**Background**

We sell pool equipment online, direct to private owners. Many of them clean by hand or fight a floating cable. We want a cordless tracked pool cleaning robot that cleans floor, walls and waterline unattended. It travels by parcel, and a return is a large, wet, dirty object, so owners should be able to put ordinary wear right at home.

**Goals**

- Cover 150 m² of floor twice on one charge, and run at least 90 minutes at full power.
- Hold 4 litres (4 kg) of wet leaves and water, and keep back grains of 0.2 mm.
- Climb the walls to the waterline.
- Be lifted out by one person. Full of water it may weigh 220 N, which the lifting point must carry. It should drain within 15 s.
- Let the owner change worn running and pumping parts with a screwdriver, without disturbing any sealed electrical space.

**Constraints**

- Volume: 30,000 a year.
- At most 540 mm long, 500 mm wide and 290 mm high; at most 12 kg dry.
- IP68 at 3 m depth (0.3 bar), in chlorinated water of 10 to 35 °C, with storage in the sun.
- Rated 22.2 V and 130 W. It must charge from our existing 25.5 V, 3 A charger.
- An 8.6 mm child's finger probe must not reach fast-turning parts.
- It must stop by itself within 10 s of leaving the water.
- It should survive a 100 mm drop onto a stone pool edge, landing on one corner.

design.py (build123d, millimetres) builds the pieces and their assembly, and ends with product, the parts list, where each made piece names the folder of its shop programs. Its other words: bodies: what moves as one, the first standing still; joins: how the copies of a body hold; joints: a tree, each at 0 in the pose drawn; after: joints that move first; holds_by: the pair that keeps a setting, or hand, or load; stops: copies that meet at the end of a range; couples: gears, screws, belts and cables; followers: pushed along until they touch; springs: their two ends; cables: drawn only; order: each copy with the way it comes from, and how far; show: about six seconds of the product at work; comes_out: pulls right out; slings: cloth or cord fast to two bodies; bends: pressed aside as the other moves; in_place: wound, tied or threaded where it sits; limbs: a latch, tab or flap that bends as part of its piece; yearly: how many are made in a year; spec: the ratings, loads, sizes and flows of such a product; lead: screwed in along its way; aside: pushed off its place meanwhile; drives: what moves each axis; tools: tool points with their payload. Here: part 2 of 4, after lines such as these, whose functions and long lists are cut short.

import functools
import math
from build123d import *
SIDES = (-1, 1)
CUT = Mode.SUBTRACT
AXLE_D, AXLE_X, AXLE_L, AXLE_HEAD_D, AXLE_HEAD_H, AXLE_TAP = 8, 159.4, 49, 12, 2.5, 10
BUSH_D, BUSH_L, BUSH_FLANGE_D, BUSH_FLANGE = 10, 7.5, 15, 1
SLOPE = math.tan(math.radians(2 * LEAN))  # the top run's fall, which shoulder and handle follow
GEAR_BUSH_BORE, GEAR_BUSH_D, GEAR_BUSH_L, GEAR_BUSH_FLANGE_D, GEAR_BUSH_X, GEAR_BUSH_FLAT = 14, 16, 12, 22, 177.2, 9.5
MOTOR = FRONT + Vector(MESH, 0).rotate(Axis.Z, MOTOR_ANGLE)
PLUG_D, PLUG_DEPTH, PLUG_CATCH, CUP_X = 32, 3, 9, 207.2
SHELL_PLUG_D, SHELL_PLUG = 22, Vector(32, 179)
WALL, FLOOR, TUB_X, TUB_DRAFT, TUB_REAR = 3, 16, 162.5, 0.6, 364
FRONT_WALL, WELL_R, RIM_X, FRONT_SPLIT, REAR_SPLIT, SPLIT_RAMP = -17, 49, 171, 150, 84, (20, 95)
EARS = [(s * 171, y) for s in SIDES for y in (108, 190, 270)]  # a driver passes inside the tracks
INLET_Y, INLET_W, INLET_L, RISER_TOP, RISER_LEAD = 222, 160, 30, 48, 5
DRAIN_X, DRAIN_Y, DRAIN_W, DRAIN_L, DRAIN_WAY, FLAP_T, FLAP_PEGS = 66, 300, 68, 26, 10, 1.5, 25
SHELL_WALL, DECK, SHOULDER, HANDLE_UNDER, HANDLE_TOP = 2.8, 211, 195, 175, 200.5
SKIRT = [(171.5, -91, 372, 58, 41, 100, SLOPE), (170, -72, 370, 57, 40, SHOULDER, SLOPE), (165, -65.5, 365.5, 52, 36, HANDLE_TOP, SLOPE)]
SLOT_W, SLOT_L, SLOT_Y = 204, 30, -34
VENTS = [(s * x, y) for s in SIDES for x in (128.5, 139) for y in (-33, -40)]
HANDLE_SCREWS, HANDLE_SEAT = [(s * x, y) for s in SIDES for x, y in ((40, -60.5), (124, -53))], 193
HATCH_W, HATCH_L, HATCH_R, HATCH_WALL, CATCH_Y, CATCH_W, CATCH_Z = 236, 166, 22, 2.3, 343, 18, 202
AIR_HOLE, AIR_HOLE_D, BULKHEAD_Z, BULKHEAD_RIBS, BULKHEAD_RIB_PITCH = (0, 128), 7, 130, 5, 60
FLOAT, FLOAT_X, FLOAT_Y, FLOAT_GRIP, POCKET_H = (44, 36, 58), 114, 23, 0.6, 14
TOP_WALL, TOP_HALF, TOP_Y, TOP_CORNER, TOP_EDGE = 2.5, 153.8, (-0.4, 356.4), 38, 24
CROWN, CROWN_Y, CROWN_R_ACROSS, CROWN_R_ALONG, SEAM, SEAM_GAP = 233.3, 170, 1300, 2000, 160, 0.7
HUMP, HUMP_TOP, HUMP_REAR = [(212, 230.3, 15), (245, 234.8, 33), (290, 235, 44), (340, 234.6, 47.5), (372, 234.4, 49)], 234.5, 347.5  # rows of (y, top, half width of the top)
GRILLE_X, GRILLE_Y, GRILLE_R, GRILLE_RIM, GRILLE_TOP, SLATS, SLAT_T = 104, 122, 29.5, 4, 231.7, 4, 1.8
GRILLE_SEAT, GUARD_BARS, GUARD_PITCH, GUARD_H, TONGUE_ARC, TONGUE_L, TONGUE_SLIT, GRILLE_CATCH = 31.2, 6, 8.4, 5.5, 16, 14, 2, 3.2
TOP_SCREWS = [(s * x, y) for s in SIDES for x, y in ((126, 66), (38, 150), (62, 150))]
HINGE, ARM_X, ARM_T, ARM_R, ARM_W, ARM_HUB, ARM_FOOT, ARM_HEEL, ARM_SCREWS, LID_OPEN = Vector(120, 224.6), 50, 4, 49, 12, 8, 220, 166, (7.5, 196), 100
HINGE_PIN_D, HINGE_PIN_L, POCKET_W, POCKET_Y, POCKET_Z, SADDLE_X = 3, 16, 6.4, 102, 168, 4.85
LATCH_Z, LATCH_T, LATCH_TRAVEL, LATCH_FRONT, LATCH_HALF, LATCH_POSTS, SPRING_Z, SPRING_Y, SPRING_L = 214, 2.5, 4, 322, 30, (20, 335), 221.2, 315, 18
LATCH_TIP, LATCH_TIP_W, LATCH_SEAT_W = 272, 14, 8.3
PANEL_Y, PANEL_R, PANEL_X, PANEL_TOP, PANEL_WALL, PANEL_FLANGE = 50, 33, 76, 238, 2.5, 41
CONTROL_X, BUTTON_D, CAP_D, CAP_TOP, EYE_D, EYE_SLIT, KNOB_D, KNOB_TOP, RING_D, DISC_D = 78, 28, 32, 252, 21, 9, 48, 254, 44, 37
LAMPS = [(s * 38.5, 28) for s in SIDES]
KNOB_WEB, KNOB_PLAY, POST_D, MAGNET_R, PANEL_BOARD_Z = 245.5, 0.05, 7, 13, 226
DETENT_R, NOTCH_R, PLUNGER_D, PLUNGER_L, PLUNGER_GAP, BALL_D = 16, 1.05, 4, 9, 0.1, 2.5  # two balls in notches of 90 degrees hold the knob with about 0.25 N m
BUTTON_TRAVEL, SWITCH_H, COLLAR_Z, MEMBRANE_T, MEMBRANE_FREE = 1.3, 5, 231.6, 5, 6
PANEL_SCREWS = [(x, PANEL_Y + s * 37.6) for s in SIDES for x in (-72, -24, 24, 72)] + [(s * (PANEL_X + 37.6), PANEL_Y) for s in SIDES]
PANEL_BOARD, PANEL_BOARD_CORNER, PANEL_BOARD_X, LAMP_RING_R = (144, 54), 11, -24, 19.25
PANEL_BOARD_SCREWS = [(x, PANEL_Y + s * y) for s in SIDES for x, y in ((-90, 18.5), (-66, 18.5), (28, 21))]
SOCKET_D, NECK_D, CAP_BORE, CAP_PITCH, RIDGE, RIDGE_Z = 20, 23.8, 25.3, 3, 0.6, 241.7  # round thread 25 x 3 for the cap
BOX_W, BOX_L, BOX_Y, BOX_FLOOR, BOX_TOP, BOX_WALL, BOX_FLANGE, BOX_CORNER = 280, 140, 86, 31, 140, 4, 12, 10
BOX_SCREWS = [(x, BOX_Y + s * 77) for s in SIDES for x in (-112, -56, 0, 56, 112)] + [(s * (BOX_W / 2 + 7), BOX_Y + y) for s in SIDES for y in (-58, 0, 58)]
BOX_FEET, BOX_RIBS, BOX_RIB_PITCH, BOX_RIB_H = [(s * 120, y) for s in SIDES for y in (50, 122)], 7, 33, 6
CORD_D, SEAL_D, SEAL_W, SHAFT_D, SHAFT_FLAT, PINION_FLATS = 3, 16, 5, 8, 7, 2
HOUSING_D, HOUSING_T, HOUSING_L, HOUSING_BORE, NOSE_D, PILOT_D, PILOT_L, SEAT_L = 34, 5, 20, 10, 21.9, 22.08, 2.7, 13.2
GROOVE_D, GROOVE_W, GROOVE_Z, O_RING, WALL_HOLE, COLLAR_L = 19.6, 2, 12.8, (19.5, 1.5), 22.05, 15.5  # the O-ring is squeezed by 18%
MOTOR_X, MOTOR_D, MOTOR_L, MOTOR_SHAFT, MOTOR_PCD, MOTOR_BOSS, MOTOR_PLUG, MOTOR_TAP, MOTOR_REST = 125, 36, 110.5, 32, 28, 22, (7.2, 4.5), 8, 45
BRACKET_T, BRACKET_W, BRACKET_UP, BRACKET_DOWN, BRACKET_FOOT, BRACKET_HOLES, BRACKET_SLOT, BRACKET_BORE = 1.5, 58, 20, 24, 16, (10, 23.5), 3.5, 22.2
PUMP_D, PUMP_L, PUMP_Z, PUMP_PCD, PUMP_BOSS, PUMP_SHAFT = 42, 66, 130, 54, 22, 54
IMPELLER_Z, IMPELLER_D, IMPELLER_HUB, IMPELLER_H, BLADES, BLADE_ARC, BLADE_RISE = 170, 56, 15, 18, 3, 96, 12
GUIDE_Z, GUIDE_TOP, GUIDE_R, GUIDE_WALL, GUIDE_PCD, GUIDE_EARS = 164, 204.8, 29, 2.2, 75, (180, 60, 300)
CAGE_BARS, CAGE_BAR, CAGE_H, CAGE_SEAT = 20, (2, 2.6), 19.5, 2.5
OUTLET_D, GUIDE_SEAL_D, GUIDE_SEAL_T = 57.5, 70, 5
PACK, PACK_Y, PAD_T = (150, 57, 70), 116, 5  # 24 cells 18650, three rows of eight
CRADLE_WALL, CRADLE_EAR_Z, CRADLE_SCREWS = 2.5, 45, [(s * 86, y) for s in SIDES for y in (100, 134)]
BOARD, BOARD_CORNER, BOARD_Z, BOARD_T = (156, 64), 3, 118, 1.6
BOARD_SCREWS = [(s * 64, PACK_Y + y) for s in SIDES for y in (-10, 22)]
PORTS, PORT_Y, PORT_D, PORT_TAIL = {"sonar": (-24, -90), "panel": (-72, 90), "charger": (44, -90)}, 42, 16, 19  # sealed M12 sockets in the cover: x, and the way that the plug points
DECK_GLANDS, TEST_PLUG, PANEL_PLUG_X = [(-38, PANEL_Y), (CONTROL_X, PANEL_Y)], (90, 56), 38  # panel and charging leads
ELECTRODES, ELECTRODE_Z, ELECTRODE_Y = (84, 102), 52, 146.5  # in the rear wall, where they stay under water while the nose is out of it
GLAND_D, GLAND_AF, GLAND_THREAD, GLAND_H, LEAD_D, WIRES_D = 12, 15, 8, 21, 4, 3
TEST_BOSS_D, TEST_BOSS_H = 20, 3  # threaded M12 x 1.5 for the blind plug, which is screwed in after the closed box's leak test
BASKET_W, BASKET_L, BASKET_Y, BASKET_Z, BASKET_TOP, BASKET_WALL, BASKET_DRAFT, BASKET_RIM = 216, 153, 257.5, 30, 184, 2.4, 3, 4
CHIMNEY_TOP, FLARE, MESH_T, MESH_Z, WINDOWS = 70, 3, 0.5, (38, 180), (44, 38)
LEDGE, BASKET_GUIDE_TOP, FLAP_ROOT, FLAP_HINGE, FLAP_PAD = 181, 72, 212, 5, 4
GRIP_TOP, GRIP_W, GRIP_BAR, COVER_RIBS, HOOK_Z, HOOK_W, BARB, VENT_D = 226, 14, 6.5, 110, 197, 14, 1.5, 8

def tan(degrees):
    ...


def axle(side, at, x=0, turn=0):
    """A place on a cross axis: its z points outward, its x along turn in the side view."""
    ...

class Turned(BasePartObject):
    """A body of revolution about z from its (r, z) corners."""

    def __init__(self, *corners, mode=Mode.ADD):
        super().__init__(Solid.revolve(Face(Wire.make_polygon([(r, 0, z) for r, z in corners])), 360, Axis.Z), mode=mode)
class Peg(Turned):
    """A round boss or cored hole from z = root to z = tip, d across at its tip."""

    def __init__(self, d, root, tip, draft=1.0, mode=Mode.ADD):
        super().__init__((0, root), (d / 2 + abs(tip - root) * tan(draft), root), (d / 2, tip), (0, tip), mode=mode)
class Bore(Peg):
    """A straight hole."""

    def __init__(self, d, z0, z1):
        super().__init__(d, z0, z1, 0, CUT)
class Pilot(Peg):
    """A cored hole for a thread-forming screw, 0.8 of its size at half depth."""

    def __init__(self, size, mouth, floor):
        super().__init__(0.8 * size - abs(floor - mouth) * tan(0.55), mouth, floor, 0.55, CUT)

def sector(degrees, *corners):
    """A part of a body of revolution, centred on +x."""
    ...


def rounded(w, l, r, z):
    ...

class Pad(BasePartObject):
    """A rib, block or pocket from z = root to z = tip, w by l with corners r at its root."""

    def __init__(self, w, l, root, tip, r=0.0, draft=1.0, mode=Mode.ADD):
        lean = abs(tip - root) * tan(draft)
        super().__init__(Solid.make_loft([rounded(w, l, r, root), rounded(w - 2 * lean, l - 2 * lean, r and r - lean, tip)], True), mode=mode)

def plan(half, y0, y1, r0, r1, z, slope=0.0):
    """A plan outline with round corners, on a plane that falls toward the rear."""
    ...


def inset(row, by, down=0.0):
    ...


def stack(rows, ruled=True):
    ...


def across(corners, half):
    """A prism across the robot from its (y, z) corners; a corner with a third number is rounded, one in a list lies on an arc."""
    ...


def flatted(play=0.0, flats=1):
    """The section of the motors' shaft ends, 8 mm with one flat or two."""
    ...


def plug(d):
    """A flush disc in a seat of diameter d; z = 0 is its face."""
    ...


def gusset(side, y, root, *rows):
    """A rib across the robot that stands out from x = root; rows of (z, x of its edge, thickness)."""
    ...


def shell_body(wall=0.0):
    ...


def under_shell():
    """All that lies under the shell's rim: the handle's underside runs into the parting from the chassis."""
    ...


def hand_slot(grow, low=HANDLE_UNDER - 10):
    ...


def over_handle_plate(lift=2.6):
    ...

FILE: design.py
def bulkhead():
    """It laps behind the chassis' front wall and shuts the hollow handle and the nose off from the pumps' suction; its tongue covers the sonar lead's slot."""
    face, lean, lap, inside = FRONT_WALL + 3.15, (DECK - BULKHEAD_Z) * tan(0.55), FRONT_SPLIT - 2.3, TUB_X - 2.1
    with BuildPart() as wall:
        with BuildSketch(Plane.XZ):
            Polygon((0, BULKHEAD_Z), (5.5, BULKHEAD_Z), (7, lap), (inside, lap), (inside + 0.1, FRONT_SPLIT), (175, FRONT_SPLIT), (175, DECK), (0, DECK), align=None)
            mirror(about=Plane.YZ)
        extrude(amount=20)
        add(across([(face, BULKHEAD_Z), (face + 1.4, BULKHEAD_Z), (face + 1.4 + lean, DECK), (face - lean, DECK)], 200), mode=Mode.INTERSECT)
        with GridLocations(BULKHEAD_RIB_PITCH, 1, BULKHEAD_RIBS, 1):
            add(Solid.make_loft([Pos(0, face + 0.5 + deep / 2) * rounded(t, deep, 0, z) for z, t, deep in ((lap + 1, 1.2, 2), (DECK, 2.3, 14))], True))
    return wall.part


def hatch(grow):
    """The well in the deck; the basket hangs on its ledge, so the pumps draw through the basket and not through the lid's joints."""
    with BuildPart() as well:
        with Locations((0, BASKET_Y)):
            Pad(HATCH_W + 2 * grow, HATCH_L + 2 * grow, DECK, LEDGE - grow, HATCH_R + grow)
    return well.part


def hinge_pocket(side, grow):
    """The closed room under the deck that a hinge arm swings in."""
    rear, low, lip = BASKET_Y - HATCH_L / 2 + 1.5, POCKET_Z - grow, POCKET_Z + 27.5 - 1.4 * grow
    with BuildPart() as pocket:
        with Locations((side * ARM_X, HINGE.X)):
            Pad(POCKET_W + 2 * grow, 200, DECK, low, draft=0.55)
        add(across([(POCKET_Y - grow, DECK), (POCKET_Y + 0.7 - grow, low), (rear - 34 + 0.4 * grow, low), (rear - 2.6, lip), (rear, lip), (rear, DECK)], 200), mode=Mode.INTERSECT)
    return pocket.part


def catch_notch():
    """Lets the latch's barb under the deck."""
    with BuildPart() as notch:
        with Locations((0, CATCH_Y - 4)):
            Pad(CATCH_W, 8, DECK, CATCH_Z)
    return notch.part


@functools.cache
def make_shell():
    under = DECK - SHELL_WALL
    with BuildPart() as shell:
        add(shell_body())
        add(shell_body(SHELL_WALL), mode=CUT)
        add(under_shell(), mode=CUT)
        with BuildPart(mode=Mode.PRIVATE) as inner:
            add(hand_slot(2.5) & over_handle_plate())
            with Locations(*HANDLE_SCREWS):
                Peg(6.2, 215, HANDLE_SEAT + 2.5)
            add([gusset(math.copysign(1, x), y, abs(x), (REAR_SPLIT, abs(x) - 3.8, 7.6), (SHOULDER, abs(x) - 4.9, 9.8)) for x, y in EARS])
            add(bulkhead())
            add(shell_body(SHELL_WALL / 2), mode=Mode.INTERSECT)
        add(inner.part)
        add(hand_slot(0), mode=CUT)
        crest = Plane((0, 0, HANDLE_TOP), x_dir=(1, 0, 0), z_dir=(0, SLOPE, 1))
        fillet(shell.edges().filter_by(lambda e: abs(crest.to_local_coords(e @ 0.5).Z) < 0.05 and abs((e @ 0.5).X) < SLOT_W / 2 + 1 and abs((e @ 0.5).Y - SLOT_Y) < SLOT_L / 2 + 1), 2)
        with Locations(*HANDLE_SCREWS):
            Pilot(2.9, HANDLE_SEAT, HANDLE_SEAT + 15)
        with Locations(*VENTS):
            Pad(6.5, 2.4, 215, 200, 1.2, 0, CUT)
        with Locations(*[axle(s, SHELL_PLUG) for s in SIDES]):
            Bore(SHELL_PLUG_D, 160, 175)
        with Locations(*EARS):
            Peg(7, REAR_SPLIT, REAR_SPLIT + 13.5)
            Pilot(3.5, REAR_SPLIT, REAR_SPLIT + 11)
        add([hatch(HATCH_WALL), *[hinge_pocket(s, HATCH_WALL) for s in SIDES]])  # deck: hatch, hinges, pump holes and screw holes
        add([hatch(0), catch_notch(), *[hinge_pocket(s, 0) for s in SIDES]], mode=CUT)
        with Locations((0, BASKET_Y)):
            Pad(*basket_size(LEDGE, 1), LEDGE, LEDGE - HATCH_WALL, 17, 0, CUT)
        with Locations(*[(s * ARM_X, HINGE.X) for s in SIDES]):
            with GridLocations(2 * SADDLE_X, 1, 2, 1):
                Pad(3.1, 13, DECK, HINGE.Y + 1.5)
            with GridLocations(HINGE_PIN_L + 3, 1, 2, 1):
                Pad(2.4, 8, DECK, HINGE.Y + 1.5)
            Pad(HINGE_PIN_L, HINGE_PIN_D + 0.3, HINGE.Y + 1.5, HINGE.Y - HINGE_PIN_D / 2 - 0.05, draft=0, mode=CUT)
            Bore(2.5, POCKET_Z - HATCH_WALL, POCKET_Z)  # drain
        with Locations(*[(s * FLOAT_X, FLOAT_Y) for s in SIDES]):  # pockets that pinch the floats
            w, l, r = FLOAT[0] - 2 * FLOAT_GRIP, FLOAT[1] - 2 * FLOAT_GRIP, 5 - FLOAT_GRIP
            Pad(w + 4, l + 4, under, under - POCKET_H, r + 2, 0.6)
            Pad(w, l, under, under - POCKET_H, r, -0.6, CUT)
        with Locations(*[(s * GRILLE_X, GRILLE_Y) for s in SIDES]):
            Bore(OUTLET_D, under - 1, DECK)
        with Locations(*PANEL_SCREWS, *TOP_SCREWS):
            Bore(3.3, under - 1, DECK)
        with Locations(*DECK_GLANDS):
            Bore(GLAND_D + 0.2, under - 1, DECK)
        with Locations(AIR_HOLE):
            Bore(AIR_HOLE_D, under - 1, DECK)
    return shell.part


def make_handle_plate():
    """Closes the hollow handle from below."""
    k = (SHOULDER - HANDLE_UNDER - 3) / (SHOULDER - SKIRT[0][5])
    row = inset([a + (b - a) * k for a, b in zip(SKIRT[1], SKIRT[0])], SHELL_WALL + 0.9)
    edge, rear = plan(*row[:5], 150, 0), FRONT_WALL + 2.2
    with BuildPart() as plate:
        add(Solid.extrude(Face(edge), (0, 0, 70)))
        add(across([(-130, HANDLE_UNDER + 130 * SLOPE), (rear, HANDLE_UNDER - rear * SLOPE), (rear, 260), (-130, 260)], 200), mode=Mode.INTERSECT)
        add(over_handle_plate(), mode=CUT)
        with BuildPart(mode=Mode.PRIVATE) as cups:
            with Locations(*HANDLE_SCREWS):
                Peg(11, 180, HANDLE_SEAT + 2.5)
            add(over_handle_plate(1), mode=Mode.INTERSECT)
        add(cups.part)
        with Locations(*HANDLE_SCREWS):
            Peg(6.8, 175, HANDLE_SEAT, mode=CUT)
            Bore(3.3, HANDLE_SEAT, HANDLE_SEAT + 3)
        add(hand_slot(0), mode=CUT)
    return plate.part


# ---------------------------------------------------------------- black top
@functools.cache
def crowned(wall=0.0):
    """The top's basic body, or with wall the room in it; it runs on below the deck."""
    r, low = CROWN_R_ALONG - wall, DECK - 22 - wall
    with BuildPart() as crown:
        with BuildSketch(Plane.YZ):
            with Locations((CROWN_Y, CROWN - CROWN_R_ALONG)):
                Circle(r)
            with Locations((CROWN_Y, 200)):
                Rectangle(420, 160, mode=Mode.INTERSECT)
        axis = Axis((0, 0, CROWN - CROWN_R_ACROSS), (0, 1, 0))
        revolve(crown.pending_faces[0].rotate(axis, -7), axis, 14)
    with BuildPart() as body:
        row = (TOP_HALF, *TOP_Y, TOP_CORNER, TOP_CORNER)
        add(stack([inset((*row, z, 0), wall + (z - DECK) * tan(4)) for z in (low, CROWN + 5)]))
        add(crown.part, mode=Mode.INTERSECT)
        fillet(body.faces().sort_by(Axis.Z)[-1].edges(), TOP_EDGE - wall)
    return body.part


def mound(wall=0.0):
    """The plateau that carries the panel."""
    with BuildPart() as body:
        with Locations((0, PANEL_Y)):
            r = PANEL_R + 15 - wall * 1.1
            Pad(2 * (PANEL_X + r), 2 * r, DECK + 1, PANEL_TOP - wall, r, 22.5)
        fillet(body.edges().group_by(Axis.Z)[-1], 5.5 - wall)
    return body.part


def hump_section(y, top, half, wall):
    with BuildSketch(Plane.XZ.offset(-y)) as section:
        foot = half + 43 - 1.9 * wall
        Polygon((-foot, DECK - 4.5), (foot, DECK - 4.5), (half - 0.3 * wall, top - wall), (0.3 * wall - half, top - wall), align=None)
        fillet(section.vertices().group_by(Axis.Y)[-1], 20 - wall)
    return section.sketch.wire()


def hump(wall=0.0):
    return Solid.make_loft([hump_section(*row, wall) for row in HUMP])


def behind_hump(by=0.0):
    return across([(TOP_Y[1] + 1.4 - by, DECK - 6), (HUMP_REAR - 1.6 - by, HUMP_TOP + 6), (400, HUMP_TOP + 6), (400, DECK - 6)], 120)


def top_zone(y0, y1, low=DECK):
    return across([(y0, low), (y1, low), (y1, 260), (y0, 260)], 200)


def blended(rise, radius):
    """The crown with a rise on it, which runs into it in a cove."""
    with BuildPart() as body:
        add([crowned(), rise])
        add(top_zone(-20, 390, DECK - 2), mode=Mode.INTERSECT)
        fillet(body.edges().filter_by(lambda e: (e @ 0.5).Z > DECK and all(s.shell().distance_to(e @ 0.5) < 0.01 for s in (crowned(), rise))), radius)
    return body.part


@functools.cache
def front_body(wall=0.0):
    return crowned(wall) + mound(wall) if wall else blended(mound(), 8)


@functools.cache
def lid_body(wall=0.0):
    return crowned(wall) + hump(wall) if wall else blended(hump(), 25) - behind_hump()


def grille_at(side):
    return Location((side * GRILLE_X, GRILLE_Y), -45 * side)


@functools.cache
def make_front_cover():
    with BuildPart() as cover:
        add(front_body())
        add(front_body(TOP_WALL), mode=CUT)
        add(top_zone(-20, SEAM - SEAM_GAP / 2), mode=Mode.INTERSECT)
        with BuildPart(mode=Mode.PRIVATE) as inner:
            with Locations(*TOP_SCREWS):
                Peg(6.2, 240, DECK)
            with Locations(*[(s * ARM_X + k * SADDLE_X, HINGE.X) for s in SIDES for k in SIDES]):  # they keep the hinge pins in their saddles
                Pad(2.4, 10, 236, HINGE.Y + 1.7)
            add(crowned(TOP_WALL / 2), mode=Mode.INTERSECT)
        add(inner.part)
        for x, y in TOP_SCREWS:
            with Locations((x, y)):
                Pilot(2.9, DECK, DECK + (11.5 if abs(x) > GRILLE_X else 17.5))
        with Locations((0, PANEL_Y)):
            Pad(2 * (PANEL_X + PANEL_R + 0.3), 2 * (PANEL_R + 0.3), PANEL_TOP - 6, PANEL_TOP + 1, PANEL_R + 0.3, 0.6, CUT)
        with BuildPart(mode=Mode.PRIVATE) as ring:
            Peg(2 * (GRILLE_R + GRILLE_RIM), DECK + 8, GRILLE_TOP, 20)
            fillet(ring.edges().group_by(Axis.Z)[-1], 2.4)
        for s in SIDES:
            add(Pos(s * GRILLE_X, GRILLE_Y) * ring.part - crowned(TOP_WALL / 2))
            with Locations(grille_at(s)):  # the grille's seat, with two windows for its barbs
                Peg(2 * GRILLE_SEAT + 3.8, GRILLE_TOP - 3, DECK + 0.3)
                Peg(2 * GRILLE_SEAT, DECK, GRILLE_TOP + 0.5, 0.7, CUT)
                Pad(10, 2 * GRILLE_SEAT + 6, DECK, DECK + GRILLE_CATCH, mode=CUT)
        with Locations((CONTROL_X, 0, DECK)):  # notch for the tether
            Box(3.4, 14, 3.6, mode=CUT)
    return cover.part


def tongue_slits():
    """The room that frees a tongue of the grille: a slit at each side, and a gap to the deck."""
    r0, r1 = GRILLE_R - 1, GRILLE_SEAT + 2
    slit = lambda z, more: Wire.make_polygon([(x, k * (TONGUE_SLIT / 2 + more), z) for x, k in ((r0, -1), (r1, -1), (r1, 1), (r0, 1))])
    with BuildPart() as room:
        for k in SIDES:
            add(Solid.make_loft([slit(DECK, 0.15), slit(DECK + TONGUE_L, 0)], True).rotate(Axis.Z, k * (TONGUE_ARC + 3) / 2))
        add(sector(TONGUE_ARC + 3, (r0, DECK), (r1, DECK), (r1, DECK + 0.5), (r0, DECK + 0.5)))
    return room.part


def make_grille():
    """It stands on the deck and snaps into the front cover; a screwdriver in a slit frees a tongue, and the impeller can then be lifted out."""
    r, top, catch, inside = GRILLE_SEAT - 0.1, GRILLE_TOP - 0.3, DECK + GRILLE_CATCH - 0.1, OUTLET_D / 2 - 0.5
    slats = [(0, (k - (SLATS - 1) / 2) * 2 * GRILLE_R / (SLATS + 1)) for k in range(SLATS)]
    root = SLAT_T + 2 * (top - DECK) * tan(0.55)
    with BuildPart() as grille:
        with Locations(*slats):
            Pad(2 * r, root, DECK, top - 0.3, draft=0.55)
            Pad(2 * r, root, DECK, DECK - GUARD_H)
        with GridLocations(GUARD_PITCH, 1, GUARD_BARS, 1):
            Pad(1.6, 2 * r, DECK, DECK - GUARD_H)
        Turned((0, top), (GRILLE_R + 0.5, top), (GRILLE_R + 0.5, DECK), (inside, DECK), (inside - 0.1, DECK - GUARD_H), (0, DECK - GUARD_H), mode=Mode.INTERSECT)
        Turned((GRILLE_R - 0.4, DECK), (r, DECK), (r - 0.27, top - 0.3), (r - 0.55, top), (GRILLE_R - 0.1, top))
        with PolarLocations(0, 2, 90):
            add(sector(TONGUE_ARC - 3, (r - 0.3, DECK + 0.5), (r, DECK + 0.5), (r + 0.9, catch - 0.5), (r + 0.9, catch), (r - 0.3, catch)))
            add(tongue_slits(), mode=CUT)
    return grille.part


@functools.cache
def make_lid():
    posts = [(s * LATCH_POSTS[0], LATCH_POSTS[1]) for s in SIDES]
    feet = [(s * ARM_X + k * ARM_SCREWS[0], ARM_SCREWS[1]) for s in SIDES for k in SIDES]
    with BuildPart() as lid:
        add(lid_body())
        add(lid_body(TOP_WALL), mode=CUT)
        add(top_zone(SEAM + SEAM_GAP / 2, 380), mode=Mode.INTERSECT)
        with BuildPart(mode=Mode.PRIVATE) as fittings:  # for hinge and latch
            with Locations(*feet):
                Peg(6.2, CROWN, ARM_FOOT)
            with Locations(*[(x, y - 1) for x, y in feet]):
                Pad(1.9, 2 * (ARM_SCREWS[1] - ARM_HEEL), CROWN, ARM_FOOT + 1.5, draft=0.6)
            with Locations((0, ARM_HEEL)):  # it stiffens the seam's edge, and the arms' heels bear on it
                Pad(2 * (TOP_HALF - TOP_EDGE), 1.9, CROWN, ARM_FOOT, draft=0.6)
            add(crowned(TOP_WALL / 2), mode=Mode.INTERSECT)
        add(fittings.part)
        with Locations(*feet):
            Pilot(2.9, ARM_FOOT, ARM_FOOT + 9)
        roof, plate = HUMP_TOP - 1.5, LATCH_Z + LATCH_T + 0.2
        with Locations(*posts):
            Peg(6, roof, LATCH_Z - 0.2)
            Pad(12, 1.8, roof, plate)
            Pilot(2.9, LATCH_Z - 1, roof - 1.5)
        with Locations((0, LATCH_TIP + 2)):  # the slide is guided in the middle, at its tip and at the spring's seat
            Pad(LATCH_TIP_W + 2, 1.8, HUMP[1][1] - 1.5, plate, draft=0.6)
            with GridLocations(LATCH_TIP_W + 2, 1, 2, 1):
                Pad(2, 10, HUMP[1][1] - 1.5, LATCH_Z - 0.2, draft=0.6)
        with Locations((0, SPRING_Y + 11)), GridLocations(LATCH_SEAT_W + 2.1, 1, 2, 1):
            Pad(2, 26, roof, plate, draft=0.6)
        with Locations((0, SPRING_Y - 1)):
            Pad(12, 2.2, roof, plate, draft=0.6)
        with Locations((0, SPRING_Y + 6)):
            Pad(1.8, 15, roof, SPRING_Z + 3.9)
    return lid.part


def make_hinge_arm():
    """Its origin lies on the hinge; with the lid open, its leg stops under the front cover."""
    foot, leg, hub, inner = ARM_FOOT - HINGE.Y, 1.5 - LID_OPEN, ARM_HUB / 2, ARM_R - ARM_W / 2
    with BuildPart() as arm:
        with BuildSketch(Plane.YZ):
            Circle(hub)
            with Locations(Rot(0, 0, leg)):
                Polygon((0, hub), (0, -hub), (ARM_R, hub - ARM_W), (ARM_R, hub), align=None)
            SlotArc(Edge.make_circle(ARM_R, start_angle=leg - 2.3, end_angle=-14), ARM_W)
            toe = ARM_SCREWS[1] - HINGE.X + 5
            Polygon((inner, foot - 14), (ARM_R, foot - 14), (toe, foot - 2.5), (toe, foot), (inner + 0.3, foot), align=None)
        extrude(amount=ARM_T / 2, both=True)
        with Locations(*[axle(s, Vector(0, 0)) for s in SIDES]):
            Peg(ARM_HUB - 1, 0, POCKET_W / 2 - 0.1, 0)
            Bore(HINGE_PIN_D - 0.02, 0, POCKET_W)
        with Locations((0, ARM_SCREWS[1] - HINGE.X)):
            section = lambda x, half, t: Wire.make_polygon([(x, -half, foot), (x, half, foot), (x, half, foot - t), (x, -half, foot - t)])
            add(Solid.make_loft([section(-ARM_SCREWS[0] - 4, 5.8, 2.96), section(0, 6, 3.08), section(ARM_SCREWS[0] + 4, 5.8, 2.96)], True))
            with GridLocations(2 * ARM_SCREWS[0], 1, 2, 1):
                Bore(3.3, foot - 4, foot)
    return arm.part


def make_latch():
    """The blue face in the hump's mouth; pressed forward, its barb leaves the deck's edge."""
    top, under, edge = LATCH_Z + LATCH_T, DECK - SHELL_WALL - 0.2, CATCH_Y
    with BuildPart() as latch:
        add(Solid.extrude(Face(hump_section(*HUMP[3], TOP_WALL + 0.6)), (0, 30, 0)) & behind_hump(3))
        add(behind_hump(0.2), mode=CUT)
        add(across([(300, DECK + 0.5), (400, DECK + 0.5), (400, 260), (300, 260)], 120), mode=Mode.INTERSECT)
        add(across([(LATCH_FRONT, LATCH_Z), (353, LATCH_Z), (353, top), (LATCH_FRONT, top)], LATCH_HALF))  # slide, tongue, barb and spring seat
        add(across([(LATCH_TIP, LATCH_Z), (LATCH_FRONT, LATCH_Z), (LATCH_FRONT, top), (LATCH_TIP, top)], LATCH_TIP_W / 2))
        add(across([(edge - 0.5, LATCH_Z), (353, LATCH_Z), (353, top), (edge - 0.5, top)], 8.5) - behind_hump(3), mode=CUT)
        for s in SIDES:
            with Locations(Location((s * LATCH_POSTS[0], LATCH_POSTS[1] + LATCH_TRAVEL / 2), 90)):
                Pad(6.2 + LATCH_TRAVEL, 6.9, top, LATCH_Z, 2.8, 0, CUT)
        hook = across([(edge - 3.4, LATCH_Z), (edge - 3.2, under - 5), (edge - 1.2, under - 5), (edge + 2.4, under - 0.8), (edge + 2.4, under), (edge - 0.4, under), (edge - 0.5, LATCH_Z)], 9)
        with Locations((0, edge)):
            taper = Pad(16, 20, LATCH_Z, under - 6, mode=Mode.PRIVATE)
        add(hook & taper)
        with Locations((0, SPRING_Y + SPRING_L + 1.25)):
            Pad(LATCH_SEAT_W, 2.5, top, SPRING_Z + 3.5, draft=0.6)
    return latch.part


def make_latch_spring():  # drawn as a tube of its fitted length
    with BuildPart() as spring:
        Turned((2.9, 0), (3.5, 0), (3.5, SPRING_L), (2.9, SPRING_L))
    return spring.part


# ---------------------------------------------------------------- control panel
def stadium(r):
    return 2 * (PANEL_X + r), 2 * r


def cord(w, l, r, d):
    """An endless round seal on the middle line w by l."""
    path = rounded(w, l, r, 0)
    with BuildPart() as seal:
        with BuildSketch(Plane((0, -l / 2, 0), z_dir=(1, 0, 0))):
            Circle(d / 2)
        sweep(path=path)
    return seal.part

@functools.cache
def make_panel():
    """Screwed on the deck over a round seal, it keeps the board and the socket dry; its origin lies under the knob."""
    under, local = PANEL_TOP - PANEL_WALL, lambda places: [(x, y - PANEL_Y) for x, y in places]
    with BuildPart() as panel:
        Pad(*stadium(PANEL_R - 0.1), PANEL_TOP, DECK, PANEL_R - 0.1, -0.6)
        Pad(*stadium(PANEL_FLANGE), DECK, DECK + 4, PANEL_FLANGE)
        with Locations(*local(PANEL_SCREWS)):
            Peg(5.8, DECK + 4, DECK + 12.5)
            Pilot(2.9, DECK, DECK + 10.8)
        Pad(*stadium(34.2), DECK, DECK + 1.5, 34.2, 0, CUT)
        Pad(*stadium(31.4), DECK, DECK + 1.5, 31.4, 0)
        Pad(*stadium(30.4), DECK, under, 30.4, 0.6, CUT)
        with Locations(*local(PANEL_BOARD_SCREWS)):
            Peg(5.8, under, PANEL_BOARD_Z + BOARD_T)
            Pilot(2.9, PANEL_BOARD_Z, under + 0.5)
        Peg(POST_D - 0.1, PANEL_TOP, KNOB_WEB + KNOB_PLAY, 0.5)  # the knob's post and its four notches
        Peg(5.5, under, under - 1.3)
        Pilot(2.9, KNOB_WEB + KNOB_PLAY, under + 0.6)
        with PolarLocations(DETENT_R, 4):
            Turned((0, PANEL_TOP - NOTCH_R + 0.3), (0.3, PANEL_TOP - NOTCH_R + 0.3), (NOTCH_R, PANEL_TOP), (0, PANEL_TOP), mode=CUT)
        with Locations((-CONTROL_X, 0)):
            r = BUTTON_D / 2
            Turned((r + 1.3, under), (r + 3.3, under), (r + 3.1, COLLAR_Z), (r + 1.5, COLLAR_Z))  # the collar that squeezes the membrane
            Bore(BUTTON_D + 0.3, under, PANEL_TOP)
            Pad(BUTTON_D + 2, 3.3, under, under + 1.6, draft=0, mode=CUT)
        with Locations((CONTROL_X, 0)):
            Bore(SOCKET_D + 0.2, under, PANEL_TOP)
        with Locations(*local(LAMPS)):
            Bore(3.05, under, PANEL_TOP)
    return panel.part


def make_panel_seal():
    return cord(*stadium(32.8), 32.8, 2)


def make_button():
    """Its flange lies under the panel and its stem on the membrane."""
    r, under = BUTTON_D / 2, PANEL_TOP - PANEL_WALL
    with BuildPart() as button:
        Turned((0, PANEL_TOP + 3.6), (r - 2.6, PANEL_TOP + 3.4), (r - 0.06, PANEL_TOP + 0.6), (r, under), (r + 0.9, under), (r + 0.9, under - 1), (r - 1.8, under - 1), (r - 2, PANEL_TOP), (r - 3.6, PANEL_TOP + 1.6),
               (1.9, PANEL_TOP + 1.6), (1.7, under - 1.1), (0, under - 1.1))
        fillet(button.edges().filter_by(GeomType.CIRCLE).group_by(Axis.Z)[-1], 3)
        with PolarLocations(r, 2):  # keys
            Pad(1.6, 3, under, under + 1.4, draft=0)
    return button.part


def make_membrane():
    """It lies on the board, and the panel's collar squeezes its rim by 20%. Only 12 mm are free, so 3 m of water put 2 N on the 5 N switch."""
    r, board, stem = BUTTON_D / 2, PANEL_BOARD_Z + BOARD_T, PANEL_TOP - PANEL_WALL - 1
    top, stop, nub = board + MEMBRANE_T, stem - BUTTON_TRAVEL, board + SWITCH_H + 0.5
    with BuildPart() as membrane:
        Turned((0, stem), (2.8, stem), (3.2, stem - 0.7), (MEMBRANE_FREE + 0.8, top), (MEMBRANE_FREE + 1.5, top - 1.5), (r - 2.6, top - 1.5), (r - 2, stop), (r + 0.9, stop), (r + 1, top), (r + 3.8, top),
               (r + 3.9, board), (MEMBRANE_FREE, board), (MEMBRANE_FREE - 0.2, top - 0.7), (2.9, nub), (0, nub))
    return membrane.part


def make_knob():
    r, low = KNOB_D / 2, PANEL_TOP + 0.15
    with BuildPart() as knob:
        Turned((POST_D / 2 + 0.15, low), (POST_D / 2 + 2.1, low), (POST_D / 2 + 2.3, KNOB_WEB - 2.2), (r - 2.5, KNOB_WEB - 2.2), (r - 2.3, low), (r, low), (r - 0.3, KNOB_TOP - 0.8), (r - 1, KNOB_TOP),
               (RING_D / 2 + 0.1, KNOB_TOP), (RING_D / 2, KNOB_WEB + 2.9), (RING_D / 2, KNOB_WEB), (POST_D / 2 + 0.06, KNOB_WEB))
        with PolarLocations(r + 0.6, 36):
            Peg(2.6, KNOB_TOP, low, mode=CUT)
        with PolarLocations(LAMP_RING_R, 8, 22.5):  # windows that light the ring
            Bore(4, KNOB_WEB - 2.2, KNOB_WEB)
        with PolarLocations(DETENT_R, 2):  # for the ball plungers
            Peg(2 * PLUNGER_D, KNOB_WEB - 1, low)
            Bore(PLUNGER_D, low, KNOB_WEB)
        with Locations((0, MAGNET_R)):  # for the magnet
            Peg(9.4, KNOB_WEB - 1, low + 0.4)
            Bore(6.05, low, low + 3.4)
    return knob.part


def make_light_ring():
    r, inner, seat = RING_D / 2 - 0.04, DISC_D / 2, KNOB_TOP - PLUG_DEPTH
    with BuildPart() as ring:
        Turned((inner + 0.8, KNOB_WEB), (r - 0.4, KNOB_WEB), (r, KNOB_WEB + 0.5), (r, KNOB_WEB + 2.9), (r - 0.08, KNOB_TOP - 0.2), (r - 0.6, KNOB_TOP + 0.3), (inner + 0.4, KNOB_TOP + 0.3), (inner, KNOB_TOP - 0.2),
               (inner, seat), (inner - 0.6, seat), (inner - 0.55, seat - 1))
    return ring.part


def make_knob_disc():
    return plug(DISC_D)


def ridge(root, high, z, turns):
    """The ridge of the cap's thread, right-handed, from the radius root outward by high."""
    way = math.copysign(0.2, high)
    section = Face(Wire.make_polygon([(root - way, 0, z - 0.89), (root + high, 0, z - 0.25), (root + high, 0, z + 0.25), (root - way, 0, z + 0.89)]))
    return Solid.sweep(section, Wire([Edge.make_helix(CAP_PITCH, CAP_PITCH * turns, root, center=(0, 0, z))]), is_frenet=True)


def make_cap():
    r, low = CAP_D / 2, PANEL_TOP + 1.6
    with BuildPart() as cap:
        Turned((CAP_BORE / 2 + 0.1, low), (r + 0.6, low), (r + 0.55, low + 1.2), (r, low + 1.2), (r - 0.9, CAP_TOP - 1.2), (r - 2, CAP_TOP), (3, CAP_TOP), (3, CAP_TOP + 1.5), (3.2, CAP_TOP + 1.9), (3.18, CAP_TOP + 2.5), (2.3, CAP_TOP + 3.2), (0, CAP_TOP + 3.2), (0, CAP_TOP + 1),
               (1.1, CAP_TOP + 1), (1.3, CAP_TOP - 2.2), (CAP_BORE / 2 - 0.08, CAP_TOP - 2.2))
        add(ridge(CAP_BORE / 2, -RIDGE, RIDGE_Z - 0.9, 1.5))  # it strips off the core
        with PolarLocations(r + 0.1, 28):
            Peg(1.5, CAP_TOP, low + 1.2, 3.5, CUT)
    return cap.part


def make_cap_seal():
    with BuildPart() as disc:
        Peg(CAP_BORE + 0.1, 0, 1.5, 0)
    return disc.part


def make_tether():
    """Its eye is pushed over the cap's stud, its other end is caught behind the front cover's rim."""
    z = CAP_TOP + 0.75
    with BuildPart() as tether:
        with BuildSketch(Plane.YZ):
            with BuildLine():
                top = Line((PANEL_Y - 8, z), (PANEL_Y - 16, z))
                bow = ThreePointArc(top @ 1, (10, 246), (-7, 227.5))
                turn = TangentArc(bow @ 1, (-2, DECK + 0.75), tangent=bow % 1)
                Line(turn @ 1, (7, DECK + 0.75))
            trace(line_width=1.5)
            add(Face(Wire.make_polygon([(-2.6, DECK), (-1, DECK), (-1, DECK + 1.5), (-2.2, DECK + 1.6)])))
        extrude(amount=1.5, both=True)
        with Locations((0, 7)):
            Pad(9, 2.6, DECK, DECK + 2.5, draft=0)
        with BuildSketch(Plane((0, PANEL_Y, CAP_TOP))):  # the slit lets the eye open over the stud
            Circle(EYE_D / 2)
            Polygon((-8, -6.7), (-1.5, -15), (1.5, -15), (8, -6.7), align=None)
            Circle(2.85, mode=CUT)
            Rectangle(0.8, EYE_SLIT, align=(Align.CENTER, Align.MAX), mode=CUT)
        extrude(amount=1.5)
    return tether.part


def circuit_board(size, corner, holes):
    with BuildPart() as board:
        Pad(*size, 0, BOARD_T, corner, 0)
        with Locations(*holes):
            Bore(3.2, 0, BOARD_T)
    return board.part


def make_panel_board():
    return circuit_board(PANEL_BOARD, PANEL_BOARD_CORNER, [(x - PANEL_BOARD_X, y - PANEL_Y) for x, y in PANEL_BOARD_SCREWS])


def make_main_board():
    return circuit_board(BOARD, BOARD_CORNER, [(x, y - PACK_Y) for x, y in BOARD_SCREWS])


# ---------------------------------------------------------------- dry box, all
def box_size(grow):
    return BOX_W + 2 * grow, BOX_L + 2 * grow


def pump_screws():
    return [(s * GRILLE_X + p.position.X, GRILLE_Y + p.position.Y) for s in SIDES for p in PolarLocations(PUMP_PCD / 2, 4, 45).local_locations]


def guide_screws():
    return [(s * (GRILLE_X + GUIDE_PCD / 2 * math.cos(math.radians(a))), GRILLE_Y + GUIDE_PCD / 2 * math.sin(math.radians(a))) for s in SIDES for a in GUIDE_EARS]


def bracket_screws():
    return [(s * (MOTOR_X + HOUSING_T - BRACKET_HOLES[0]), MOTOR.X + k * BRACKET_HOLES[1]) for s in SIDES for k in SIDES]


def electrode_places():
    return [Location((x, ELECTRODE_Y, ELECTRODE_Z), (-90, 0, 0)) for x in ELECTRODES]


def make_seal_housing():
    """Centred on a motor's boss and screwed to its face (z = 0) over heat paste, it holds two lip seals true to the shaft and leads the motor's heat into the pool."""
    r, nose, seat, groove = HOUSING_D / 2, NOSE_D / 2, SEAL_D / 2, GROOVE_D / 2
    with BuildPart() as housing:
        Turned((PILOT_D / 2 + 0.3, 0), (r - 0.3, 0), (r, 0.3), (r, HOUSING_T), (nose, HOUSING_T),
               (nose, GROOVE_Z - GROOVE_W / 2), (groove, GROOVE_Z - GROOVE_W / 2), (groove, GROOVE_Z + GROOVE_W / 2), (nose, GROOVE_Z + GROOVE_W / 2),
               (nose, HOUSING_L - 0.6), (nose - 0.6, HOUSING_L), (HOUSING_BORE / 2, HOUSING_L), (HOUSING_BORE / 2, SEAT_L), (seat, SEAT_L),
               (seat, PILOT_L + 0.8), (seat + 0.35, PILOT_L), (PILOT_D / 2, PILOT_L), (PILOT_D / 2, 0.3))
        with PolarLocations(MOTOR_PCD / 2, 4, 45):
            Bore(3.4, 0, HOUSING_T)
    return housing.part


def wall_hole(mouth, lead):
    """For a seal housing's nose and O-ring, which enter it at mouth; z = 0 is the motor's face."""
    r = WALL_HOLE / 2
    return (0, HOUSING_T), (r + lead, HOUSING_T), (r + lead, mouth), (r, mouth + 1), (r, COLLAR_L), (0, COLLAR_L)


@functools.cache
def make_box():
    floor = BOX_FLOOR + BOX_WALL
    with BuildPart() as box:
        with Locations((0, BOX_Y)):
            Pad(*box_size(0), BOX_TOP, BOX_FLOOR, BOX_CORNER)
            fillet(box.edges().group_by(Axis.Z)[0], 5)
            with GridLocations(BOX_RIB_PITCH, 1, BOX_RIBS, 1):  # against the water's pressure
                Pad(2.8, BOX_L - 16, BOX_FLOOR, BOX_FLOOR - BOX_RIB_H)
            Pad(*box_size(BOX_FLANGE), BOX_TOP, BOX_TOP - 4.4, BOX_CORNER + BOX_FLANGE)
            Pad(*box_size(2.75), BOX_TOP, BOX_TOP - 2.3, BOX_CORNER + 2.75, 0, CUT)  # groove: the 3 mm cord is squeezed by 23%
            Pad(*box_size(-1.25), BOX_TOP, BOX_TOP - 2.3, BOX_CORNER - 1.25, 0)
            Pad(*box_size(-BOX_WALL), BOX_TOP, floor, BOX_CORNER - BOX_WALL, mode=CUT)
        fillet(box.edges().filter_by_position(Axis.Z, floor - 0.1, floor + 0.1).filter_by(lambda e: abs((e @ 0.5).X) < BOX_W / 2 - 4 and abs((e @ 0.5).Y - BOX_Y) < BOX_L / 2 - 4), 1.5)
        with Locations(*BOX_SCREWS):
            Peg(7.2, BOX_TOP - 4, BOX_TOP - 15.5)
            Pilot(3.5, BOX_TOP, BOX_TOP - 13.5)
        with Locations(*BOX_FEET):
            Peg(8, BOX_FLOOR, FLOOR + WALL)
            Pilot(3.5, FLOOR + WALL, BOX_FLOOR + 0.5)
        for places, top in ((bracket_screws(), MOTOR.Y - BRACKET_DOWN), (CRADLE_SCREWS, CRADLE_EAR_Z)):
            with Locations(*places):
                Peg(7.2, floor - 1, top)
                Pilot(3.5, top, floor - 1)
        with BuildPart(mode=Mode.PRIVATE) as rests:  # the gear motors' tails lie in these
            with Locations(*[(s * MOTOR_REST, MOTOR.X) for s in SIDES]):
                Pad(3, 26, floor, MOTOR.Y - 12)
            with Locations(axle(1, MOTOR)):
                Bore(MOTOR_D - 0.1, -MOTOR_X, MOTOR_X)
        add(rests.part)
        with Locations(*[axle(s, MOTOR, MOTOR_X) for s in SIDES]):
            Peg(WALL_HOLE + 7, COLLAR_L - 3, COLLAR_L)
            Turned(*wall_hole(BOX_W / 2 - BOX_WALL - (BOX_TOP - MOTOR.Y) * tan(1) - MOTOR_X, 0.24), mode=CUT)
        with Locations(*electrode_places()):
            Peg(7.5, 6, 14)
            Peg(3.04, 14, 0, 0.6, CUT)
    return box.part


def make_box_seal():
    return cord(*box_size(0.75), BOX_CORNER + 0.75, CORD_D)


@functools.cache
def make_box_cover():
    top = BOX_TOP + BOX_WALL
    with BuildPart() as cover:
        with Locations((0, BOX_Y)):
            Pad(*box_size(BOX_FLANGE), BOX_TOP, top + 4, BOX_CORNER + BOX_FLANGE)
            Pad(*box_size(BOX_FLANGE - 2), top + 4, top, BOX_CORNER + BOX_FLANGE - 2, 2, CUT)
            with GridLocations(168, BOX_L + 2 * BOX_FLANGE - 2, 2, 2):  # the water runs off through the rim
                Pad(12, 5, top + 4, top, draft=2, mode=CUT)
            Pad(*box_size(-BOX_WALL - 0.3), BOX_TOP, BOX_TOP - 3, BOX_CORNER - BOX_WALL - 0.3, 8)  # centring lip
            Pad(*box_size(-BOX_WALL - 2.6), BOX_TOP - 3, BOX_TOP, BOX_CORNER - BOX_WALL - 2.6, 2, CUT)
        with Locations((0, BOX_Y)):  # ribs against the water's pressure
            Pad(2.8, BOX_L - 2, top, top + 9)
        with Locations((0, BOX_Y - 14)):
            Pad(BOX_W - 2, 2.8, top, top + 9)
        with Locations((0, GRILLE_Y - 14)):
            Pad(110, 2.8, top, top + 9)
        with Locations(*BOX_SCREWS):
            Peg(7.4, top + 5, top, mode=CUT)
            Bore(3.9, BOX_TOP, top)
        with Locations(*[(s * GRILLE_X, GRILLE_Y, PUMP_Z) for s in SIDES]):
            Peg(WALL_HOLE + 5, top - PUMP_Z, COLLAR_L)
            Turned(*wall_hole(BOX_TOP - PUMP_Z, 0.45), mode=CUT)
        with Locations(*pump_screws()):
            Peg(7.2, BOX_TOP, PUMP_Z)
            Pilot(3.5, PUMP_Z, BOX_TOP + 0.8)
        with Locations(*guide_screws()):
            Peg(7, top, GUIDE_Z)
            Pilot(3.5, GUIDE_Z, top + 1)
        with Locations(*[(s * GRILLE_X, GRILLE_Y) for s in SIDES]), PolarLocations(GUIDE_R + 2 + GUIDE_WALL / 2, CAGE_BARS, 180 / CAGE_BARS):  # seats that hold the tips of the cages' bars
            Pad(CAGE_BAR[0] + 3, CAGE_BAR[1] + 3, top, top + CAGE_SEAT)
            Pad(*CAGE_BAR, top + CAGE_SEAT, top, mode=CUT)
        with Locations(*[(x, PORT_Y) for x, way in PORTS.values()]):
            Bore(PORT_D + 0.2, BOX_TOP, top)
        with Locations(TEST_PLUG):
            Peg(TEST_BOSS_D, BOX_TOP, BOX_TOP - TEST_BOSS_H)
            Bore(GLAND_D, BOX_TOP - TEST_BOSS_H, top)
    return cover.part


def make_motor_bracket():
    """It takes the gear motor's torque; z = 0 is the face that lies on the seal housing's flange, and the foot lies at -y."""
    t, r = BRACKET_T, BRACKET_T
    with BuildPart() as bracket:
        with BuildSketch(Plane.YZ) as section:
            Polygon((BRACKET_UP, 0), (BRACKET_UP, t), (-BRACKET_DOWN, t), (-BRACKET_DOWN, -BRACKET_FOOT), (t - BRACKET_DOWN, -BRACKET_FOOT), (t - BRACKET_DOWN, 0), align=None)
            fillet(section.vertices().sort_by_distance((-BRACKET_DOWN, t))[0], r + t)
            fillet(section.vertices().sort_by_distance((t - BRACKET_DOWN, 0))[0], r)
        extrude(amount=BRACKET_W / 2, both=True)
        Bore(BRACKET_BORE, 0, t)
        with PolarLocations(MOTOR_PCD / 2 - 2, 4, 45):
            Pad(4 + BRACKET_SLOT, BRACKET_SLOT, 0, t, BRACKET_SLOT / 2, 0, CUT)
        with Locations(*[Location((s * BRACKET_HOLES[1], 0, -BRACKET_HOLES[0]), (90, 0, 0)) for s in SIDES]):
            Bore(3.9, BRACKET_DOWN - t, BRACKET_DOWN)
    return bracket.part


def cradle_size(grow):
    return PACK[0] + 2 * grow, PACK[1] + 2 * grow


def make_cradle():
    """Holds the pack down on its pad and carries the main board; its origin lies under the pack's middle."""
    low, roof = CRADLE_EAR_Z, BOX_FLOOR + BOX_WALL + PACK[2] + PAD_T * 0.7
    with BuildPart() as cradle:
        Pad(*cradle_size(1.2 + CRADLE_WALL), low, roof + CRADLE_WALL, 5, 0.7)
        for x, y in CRADLE_SCREWS:
            with Locations((x - math.copysign(3, x), y - PACK_Y)):
                Pad(16, 11, low, low + 3, 3)
            with Locations((x, y - PACK_Y)):
                Bore(3.9, low, low + 3)
        Pad(*cradle_size(1.2), low, roof, 5 - CRADLE_WALL, 0.7, CUT)
        with Locations(*[(x, y - PACK_Y) for x, y in BOARD_SCREWS]):
            Peg(6.2, roof + 1, BOARD_Z)
            Pilot(2.9, BOARD_Z, roof + 0.9)
        add(Solid.extrude(Face(Wire.make_polygon([(-9, 0, low), (9, 0, low), (7, 0, roof - 6), (-7, 0, roof - 6)])), (0, -PACK[1], 0)), mode=CUT)  # way for the pack's lead
    return cradle.part


def make_pack_pad():
    with BuildPart() as pad:
        Pad(*cradle_size(-4), 0, PAD_T, 3, 0)
    return pad.part


def blade(low, high, r0, r1, arc=BLADE_ARC):
    """A stretch of screw surface between the radii r0 and r1, from low to high above the blade's underside."""
    section = Wire.make_polygon([(r0, 0, low), (r1, 0, low), (r1, 0, high), (r0, 0, high)])
    turns = [arc * (k / 8 - 0.5) for k in range(9)]
    return Solid.make_loft([Location((0, 0, IMPELLER_H / 2 - 1 - BLADE_RISE * a / BLADE_ARC), a) * section for a in turns])


def make_impeller():
    """Three blades of 45 mm pitch; turning anticlockwise seen from above, it lifts the water."""
    seat = PUMP_Z + PUMP_SHAFT - IMPELLER_Z
    with BuildPart() as impeller:
        Peg(IMPELLER_HUB - 0.4, 0, IMPELLER_H - 1, 0.6)
        with PolarLocations(0, BLADES, 60):
            add(blade(0, 2.2, IMPELLER_HUB / 2 - 1.5, IMPELLER_D / 2))
        extrude(flatted(0.04), seat, mode=CUT)
        extrude(Pos(0, 0, seat - 2.9) * flatted(0.04), 2.9 - seat, taper=-0.55, mode=CUT)
        Turned((0, 0), (SHAFT_D / 2 + 0.5, 0), (0, SHAFT_D / 2 + 0.5), mode=CUT)
        Bore(4.4, 0, IMPELLER_H)
    return impeller.part


def make_pump_guide():
    """The tube round the impeller; the grille's deep slats take the swirl out of the jet."""
    r, high = GUIDE_R, GUIDE_TOP - GUIDE_Z
    with BuildPart() as guide:
        Turned((0, 0), (r + GUIDE_WALL + 2, 0), (r + GUIDE_WALL + 0.3, 3), (r + GUIDE_WALL - 0.1, high), (0, high))
        for angle in GUIDE_EARS:
            with Locations(Rot(0, 0, angle)), Locations((GUIDE_PCD / 2 - 2, 0)):
                Pad(13, 9, 0, 3, 4.5)
                with Locations((2, 0)):
                    Bore(3.9, 0, 3)
        Turned((0, 0), (r + 2, 0), (r + 0.2, 3.2), (r - 0.3, high), (0, high), mode=CUT)
        with PolarLocations(r + 2 + GUIDE_WALL / 2, CAGE_BARS, 180 / CAGE_BARS):  # a cage round the inlet keeps fingers and the leads' loops from the impeller
            Pad(*CAGE_BAR, 0, -CAGE_H, draft=0.6)
    return guide.part


def make_guide_seal():
    """Closed-cell foam under the deck; the guide's rim presses it in by a third."""
    return ring(OUTLET_D, GUIDE_SEAL_D, GUIDE_SEAL_T)


# ---------------------------------------------------------------- filter basket, all
def basket_size(z, grow=0.0):
    lean = (BASKET_TOP - z) * tan(BASKET_DRAFT) - grow
    return BASKET_W - 2 * lean, BASKET_L - 2 * lean


def inlet_pegs():
    return [(x, INLET_Y - BASKET_Y - INLET_L / 2 + 1) for x in (-60, 0, 60)]


@functools.cache
def make_basket():
    """It is moulded over its mesh, and hangs by its rim in the deck's well; its origin lies under its middle."""
    floor = BASKET_Z + BASKET_WALL
    with BuildPart() as basket:
        Pad(*basket_size(BASKET_TOP), BASKET_TOP, BASKET_Z, 16, BASKET_DRAFT)
        Pad(*basket_size(BASKET_TOP, BASKET_RIM), BASKET_TOP, LEDGE, 16 + BASKET_RIM)
        Pad(*basket_size(BASKET_TOP, -BASKET_WALL), BASKET_TOP, floor, 16 - BASKET_WALL, BASKET_DRAFT, CUT)
        rows = (MESH_Z[1] - MESH_Z[0] - 18) / 2
        with Locations(*[(0, 0, sum(MESH_Z) / 2 + s * (rows / 2 + 3)) for s in SIDES]):
            with GridLocations(WINDOWS[0], 1, 4, 1):
                Box(WINDOWS[0] - 6, BASKET_L + 2, rows, mode=CUT)
            with GridLocations(1, WINDOWS[1], 1, 3):
                Box(BASKET_W + 2, WINDOWS[1] - 6, rows, mode=CUT)
        add(mesh_panels(), mode=CUT)
        edge, top = BASKET_W / 2 + BASKET_RIM, HOOK_Z + 6
        section = ((-1, LEDGE), (2.4, LEDGE), (2.4, BASKET_TOP), (2.2, top), (1.6, top), (0.5, HOOK_Z + 2), (0.3, BASKET_TOP), (-1, BASKET_TOP))
        loop = Solid.extrude(Face(Wire.make_polygon([(edge + x, -HOOK_W, z) for x, z in section])), (0, 2 * HOOK_W, 0)) & Pad(2 * edge + 8, HOOK_W + 10, LEDGE, top, mode=Mode.PRIVATE)
        with PolarLocations(0, 2):  # loops that snap over the cover's nibs; a fingertip pulls them open
            add(loop)
            with Locations((edge + 1.5, 0)):
                Pad(3, HOOK_W + 0.6, BASKET_TOP + 1, HOOK_Z + 0.1, draft=0, mode=CUT)
        with Locations((0, INLET_Y - BASKET_Y)):  # the chimney's flared mouth finds the chassis' riser from 5 mm aside
            wide, long, neck = INLET_W + 5.8, INLET_L + 5.8, BASKET_Z + 2 * FLARE
            Pad(wide + 2 * BASKET_WALL, long + 2 * BASKET_WALL, neck + 0.6, CHIMNEY_TOP, 12.6)
            Pad(wide + 2 * BASKET_WALL, long + 2 * BASKET_WALL, neck + 0.6, floor - 1, 12.6, -26.5)
            Pad(wide, long, neck, BASKET_Z, 10.2, -26.5, CUT)
            Pad(wide, long, neck, CHIMNEY_TOP - BASKET_WALL, 10.2, mode=CUT)
            with Locations((0, 2.5)):
                Pad(INLET_W - 4, INLET_L - 5, CHIMNEY_TOP - 3, CHIMNEY_TOP, 7, mode=CUT)
        with Locations(*inlet_pegs()):
            neck = CHIMNEY_TOP + FLAP_T  # the flap is buttoned over these heads
            Turned((0, CHIMNEY_TOP), (1.62, CHIMNEY_TOP), (1.62, neck), (1.85, neck + 0.1), (1.85, neck + 0.7), (1.1, neck + 2.5), (0, neck + 2.5))
    return basket.part


def make_basket_lip():
    """Moulded on under the chimney's mouth; the chassis' riser bends it outward by 0.5, and the suction presses it on."""
    wide, long = INLET_W + 11.2, INLET_L + 11.2
    with BuildPart() as lip:
        with Locations((0, INLET_Y - BASKET_Y)):
            Pad(INLET_W + 20, INLET_L + 20, BASKET_Z, BASKET_Z - 1, 17.3, 0)
            Pad(wide, long, BASKET_Z, BASKET_Z + 2.5, 12.9, 45)
            Pad(wide, long, BASKET_Z - 1, BASKET_Z + 2.5, 12.9, 45, CUT)
    return lip.part


def make_inlet_flap():
    """It bends in its thin strip; its thick plate bears the water in the hull, 2 kPa, with a sag of about 1 mm."""
    front, rear = FLAP_ROOT + FLAP_HINGE - BASKET_Y, INLET_Y - BASKET_Y + INLET_L / 2 + 3
    with BuildPart() as flap:
        with BuildSketch():
            with Locations((0, INLET_Y - BASKET_Y)):
                RectangleRounded(INLET_W + 6, INLET_L + 8, 8)
            with Locations(*inlet_pegs()):
                Circle(1.5, mode=CUT)
        extrude(amount=FLAP_T)
        with Locations((0, (front + rear) / 2)):
            Pad(INLET_W + 4, rear - front, FLAP_T, FLAP_PAD, 7, 10)
    return flap.part


def mesh(way):  # woven PP mesh of 180 micron, which the water passes; drawn as a plain sheet
    """A wall's panel; way is 0 for the long walls and 1 for the short ones."""
    with BuildPart() as panel:
        with BuildSketch():
            RectangleRounded(basket_size(BASKET_Z)[way] - 17, MESH_Z[1] - MESH_Z[0], 3, align=(Align.CENTER, Align.MIN))
        extrude(amount=MESH_T)
    return panel.part


def mesh_at(way, side):
    """In the basket, flush with its wall's inside."""
    return Rot(0, 0, 90 * way + 90 - 90 * side) * Pos(0, basket_size(MESH_Z[0], -BASKET_WALL)[1 - way] / 2, MESH_Z[0]) * Rot(90 - BASKET_DRAFT, 0, 0) * Pos(0, 0, -MESH_T)


def mesh_panels():
    return [mesh_at(way, s) * mesh(way) for way in (0, 1) for s in SIDES]


def make_long_mesh():
    return mesh(0)


def make_short_mesh():
    return mesh(1)


def grip(grow, half):
    """The arch of the basket's grip; grow is 0 for the opening under it."""
    foot, under = BASKET_TOP + BASKET_WALL, GRIP_TOP - GRIP_BAR
    def section(y, more):
        with BuildSketch(Plane.XZ.offset(-y)) as shape:
            g = grow + more
            Polygon((-52 - g, foot), (52 + g, foot), (44 + g, under + g), (-44 - g, under + g), align=None)
            fillet(shape.vertices().group_by(Axis.Y)[-1], 10 + g)
        return shape.sketch.wire()
    return Solid.make_loft([section(-half, 0), section(half, 2 * half * tan(0.6))], True)


def cover_ramp():
    """From the grip to the rear edge the cover's top falls a little, as draft for the mould's slide."""
    top, rear, front = BASKET_TOP + BASKET_WALL, BASKET_L / 2 + BASKET_RIM, -GRIP_W / 2 - 0.7
    return across([(front, top), (rear - 0.2, top), (rear - 0.3, top + 0.1), (front + tan(1), top + 1)], COVER_RIBS / 2)


def make_basket_cover():
    top, edge, front = BASKET_TOP + BASKET_WALL, BASKET_W / 2 + BASKET_RIM, -GRIP_W / 2 - 0.7
    with BuildPart() as cover:
        add(grip(GRIP_BAR - 0.2, GRIP_W / 2 + 1))
        Pad(130, -2 * front, top, GRIP_TOP, mode=Mode.INTERSECT)
        add(Pad(130, GRIP_W - 4.2, GRIP_TOP, top, mode=Mode.PRIVATE) - grip(BASKET_WALL, GRIP_W / 2), mode=CUT)  # a channel of even wall
        Pad(2 * edge - 1, 2, top, HOOK_Z)  # ribs against the load and the suction
        with GridLocations(COVER_RIBS, 1, 2, 1):
            Pad(2, BASKET_L, top, top + 7)
        add(grip(0, GRIP_W / 2 + 1), mode=CUT)
        add(cover_ramp())
        Pad(*basket_size(BASKET_TOP, BASKET_RIM), BASKET_TOP, top, 16 + BASKET_RIM)
        Pad(*basket_size(BASKET_TOP, -BASKET_WALL - 0.3), BASKET_TOP, BASKET_TOP - 3, 13.3, 6)
        Pad(*basket_size(BASKET_TOP, -BASKET_WALL - 2.4), BASKET_TOP - 3, BASKET_TOP, 11.2, mode=CUT)
        nib = ((-2.4, top), (0, top), (0.1, HOOK_Z - 4), (BARB, HOOK_Z - 0.6), (BARB, HOOK_Z), (-2.2, HOOK_Z))
        with PolarLocations(0, 2):
            add(Solid.extrude(Face(Wire.make_polygon([(edge - 0.05 + x, -HOOK_W / 2, z) for x, z in nib])), (0, HOOK_W, 0)) & Pad(2 * edge + 8, HOOK_W, top, HOOK_Z, mode=Mode.PRIVATE))
            with Locations((0, BASKET_L / 2 - 12)):  # they let the air out as the robot sinks
                Bore(VENT_D, BASKET_TOP, top + 1)
    return cover.part


# ---------------------------------------------------------------- bought parts
def screw(d, length, head, high, point):
    """A pan head screw with a cross recess; z = 0 is under its head."""
    with BuildPart() as part:
        Turned((0, -length), (point[0] / 2, -length), (d / 2, point[1] - length), (d / 2, 0), (head / 2, 0), (head / 2, high * 0.55), (head * 0.34, high), (0, high))
        with Locations((0, 0, high)), PolarLocations(0, 2, 0, 180):
            Box(head * 0.5, d * 0.22, high, mode=CUT)
    return part.part


def tapping(d, length):
    return screw(d, length, 1.89 * d, 0.83 * d, (0.2 * d, 0.8 * d))


def dowel(d, length):
    with BuildPart() as pin:
        Turned((0, 0), (0.4 * d, 0), (d / 2, 0.1 * d), (d / 2, length - 0.1 * d), (0.4 * d, length), (0, length))
    return pin.part


def ring(bore, d, high):
    with BuildPart() as part:
        Turned((bore / 2, 0), (d / 2, 0), (d / 2, high), (bore / 2, high))
    return part.part


def nut(d, across_flats, high):
    with BuildPart() as part:
        with BuildSketch():
            RegularPolygon(across_flats / 2, 6, major_radius=False)
            Circle(d / 2, mode=CUT)
        extrude(amount=high)
    return part.part


def flanged_bush(bore, d, length, flange):
    r, out = bore / 2 + 0.03, d / 2 + 0.02
    with BuildPart() as bush:
        Turned((r, -BUSH_FLANGE), (flange / 2, -BUSH_FLANGE), (flange / 2, 0), (out, 0), (out, length - BUSH_FLANGE), (r, length - BUSH_FLANGE))
    return bush.part


def make_bush():
    return flanged_bush(AXLE_D, BUSH_D, BUSH_L, BUSH_FLANGE_D)


def make_gear_bush():
    with BuildPart() as bush:
        add(flanged_bush(GEAR_BUSH_BORE, GEAR_BUSH_D, GEAR_BUSH_L, GEAR_BUSH_FLANGE_D))
        with Locations((GEAR_BUSH_FLAT + 5, 0)):  # the flat that keeps it from turning
            Box(10, 30, 3 * BUSH_FLANGE, mode=CUT)
    return bush.part


def make_o_ring():
    with BuildPart() as seal:
        Torus(sum(O_RING) / 2, O_RING[1] / 2)
    return seal.part
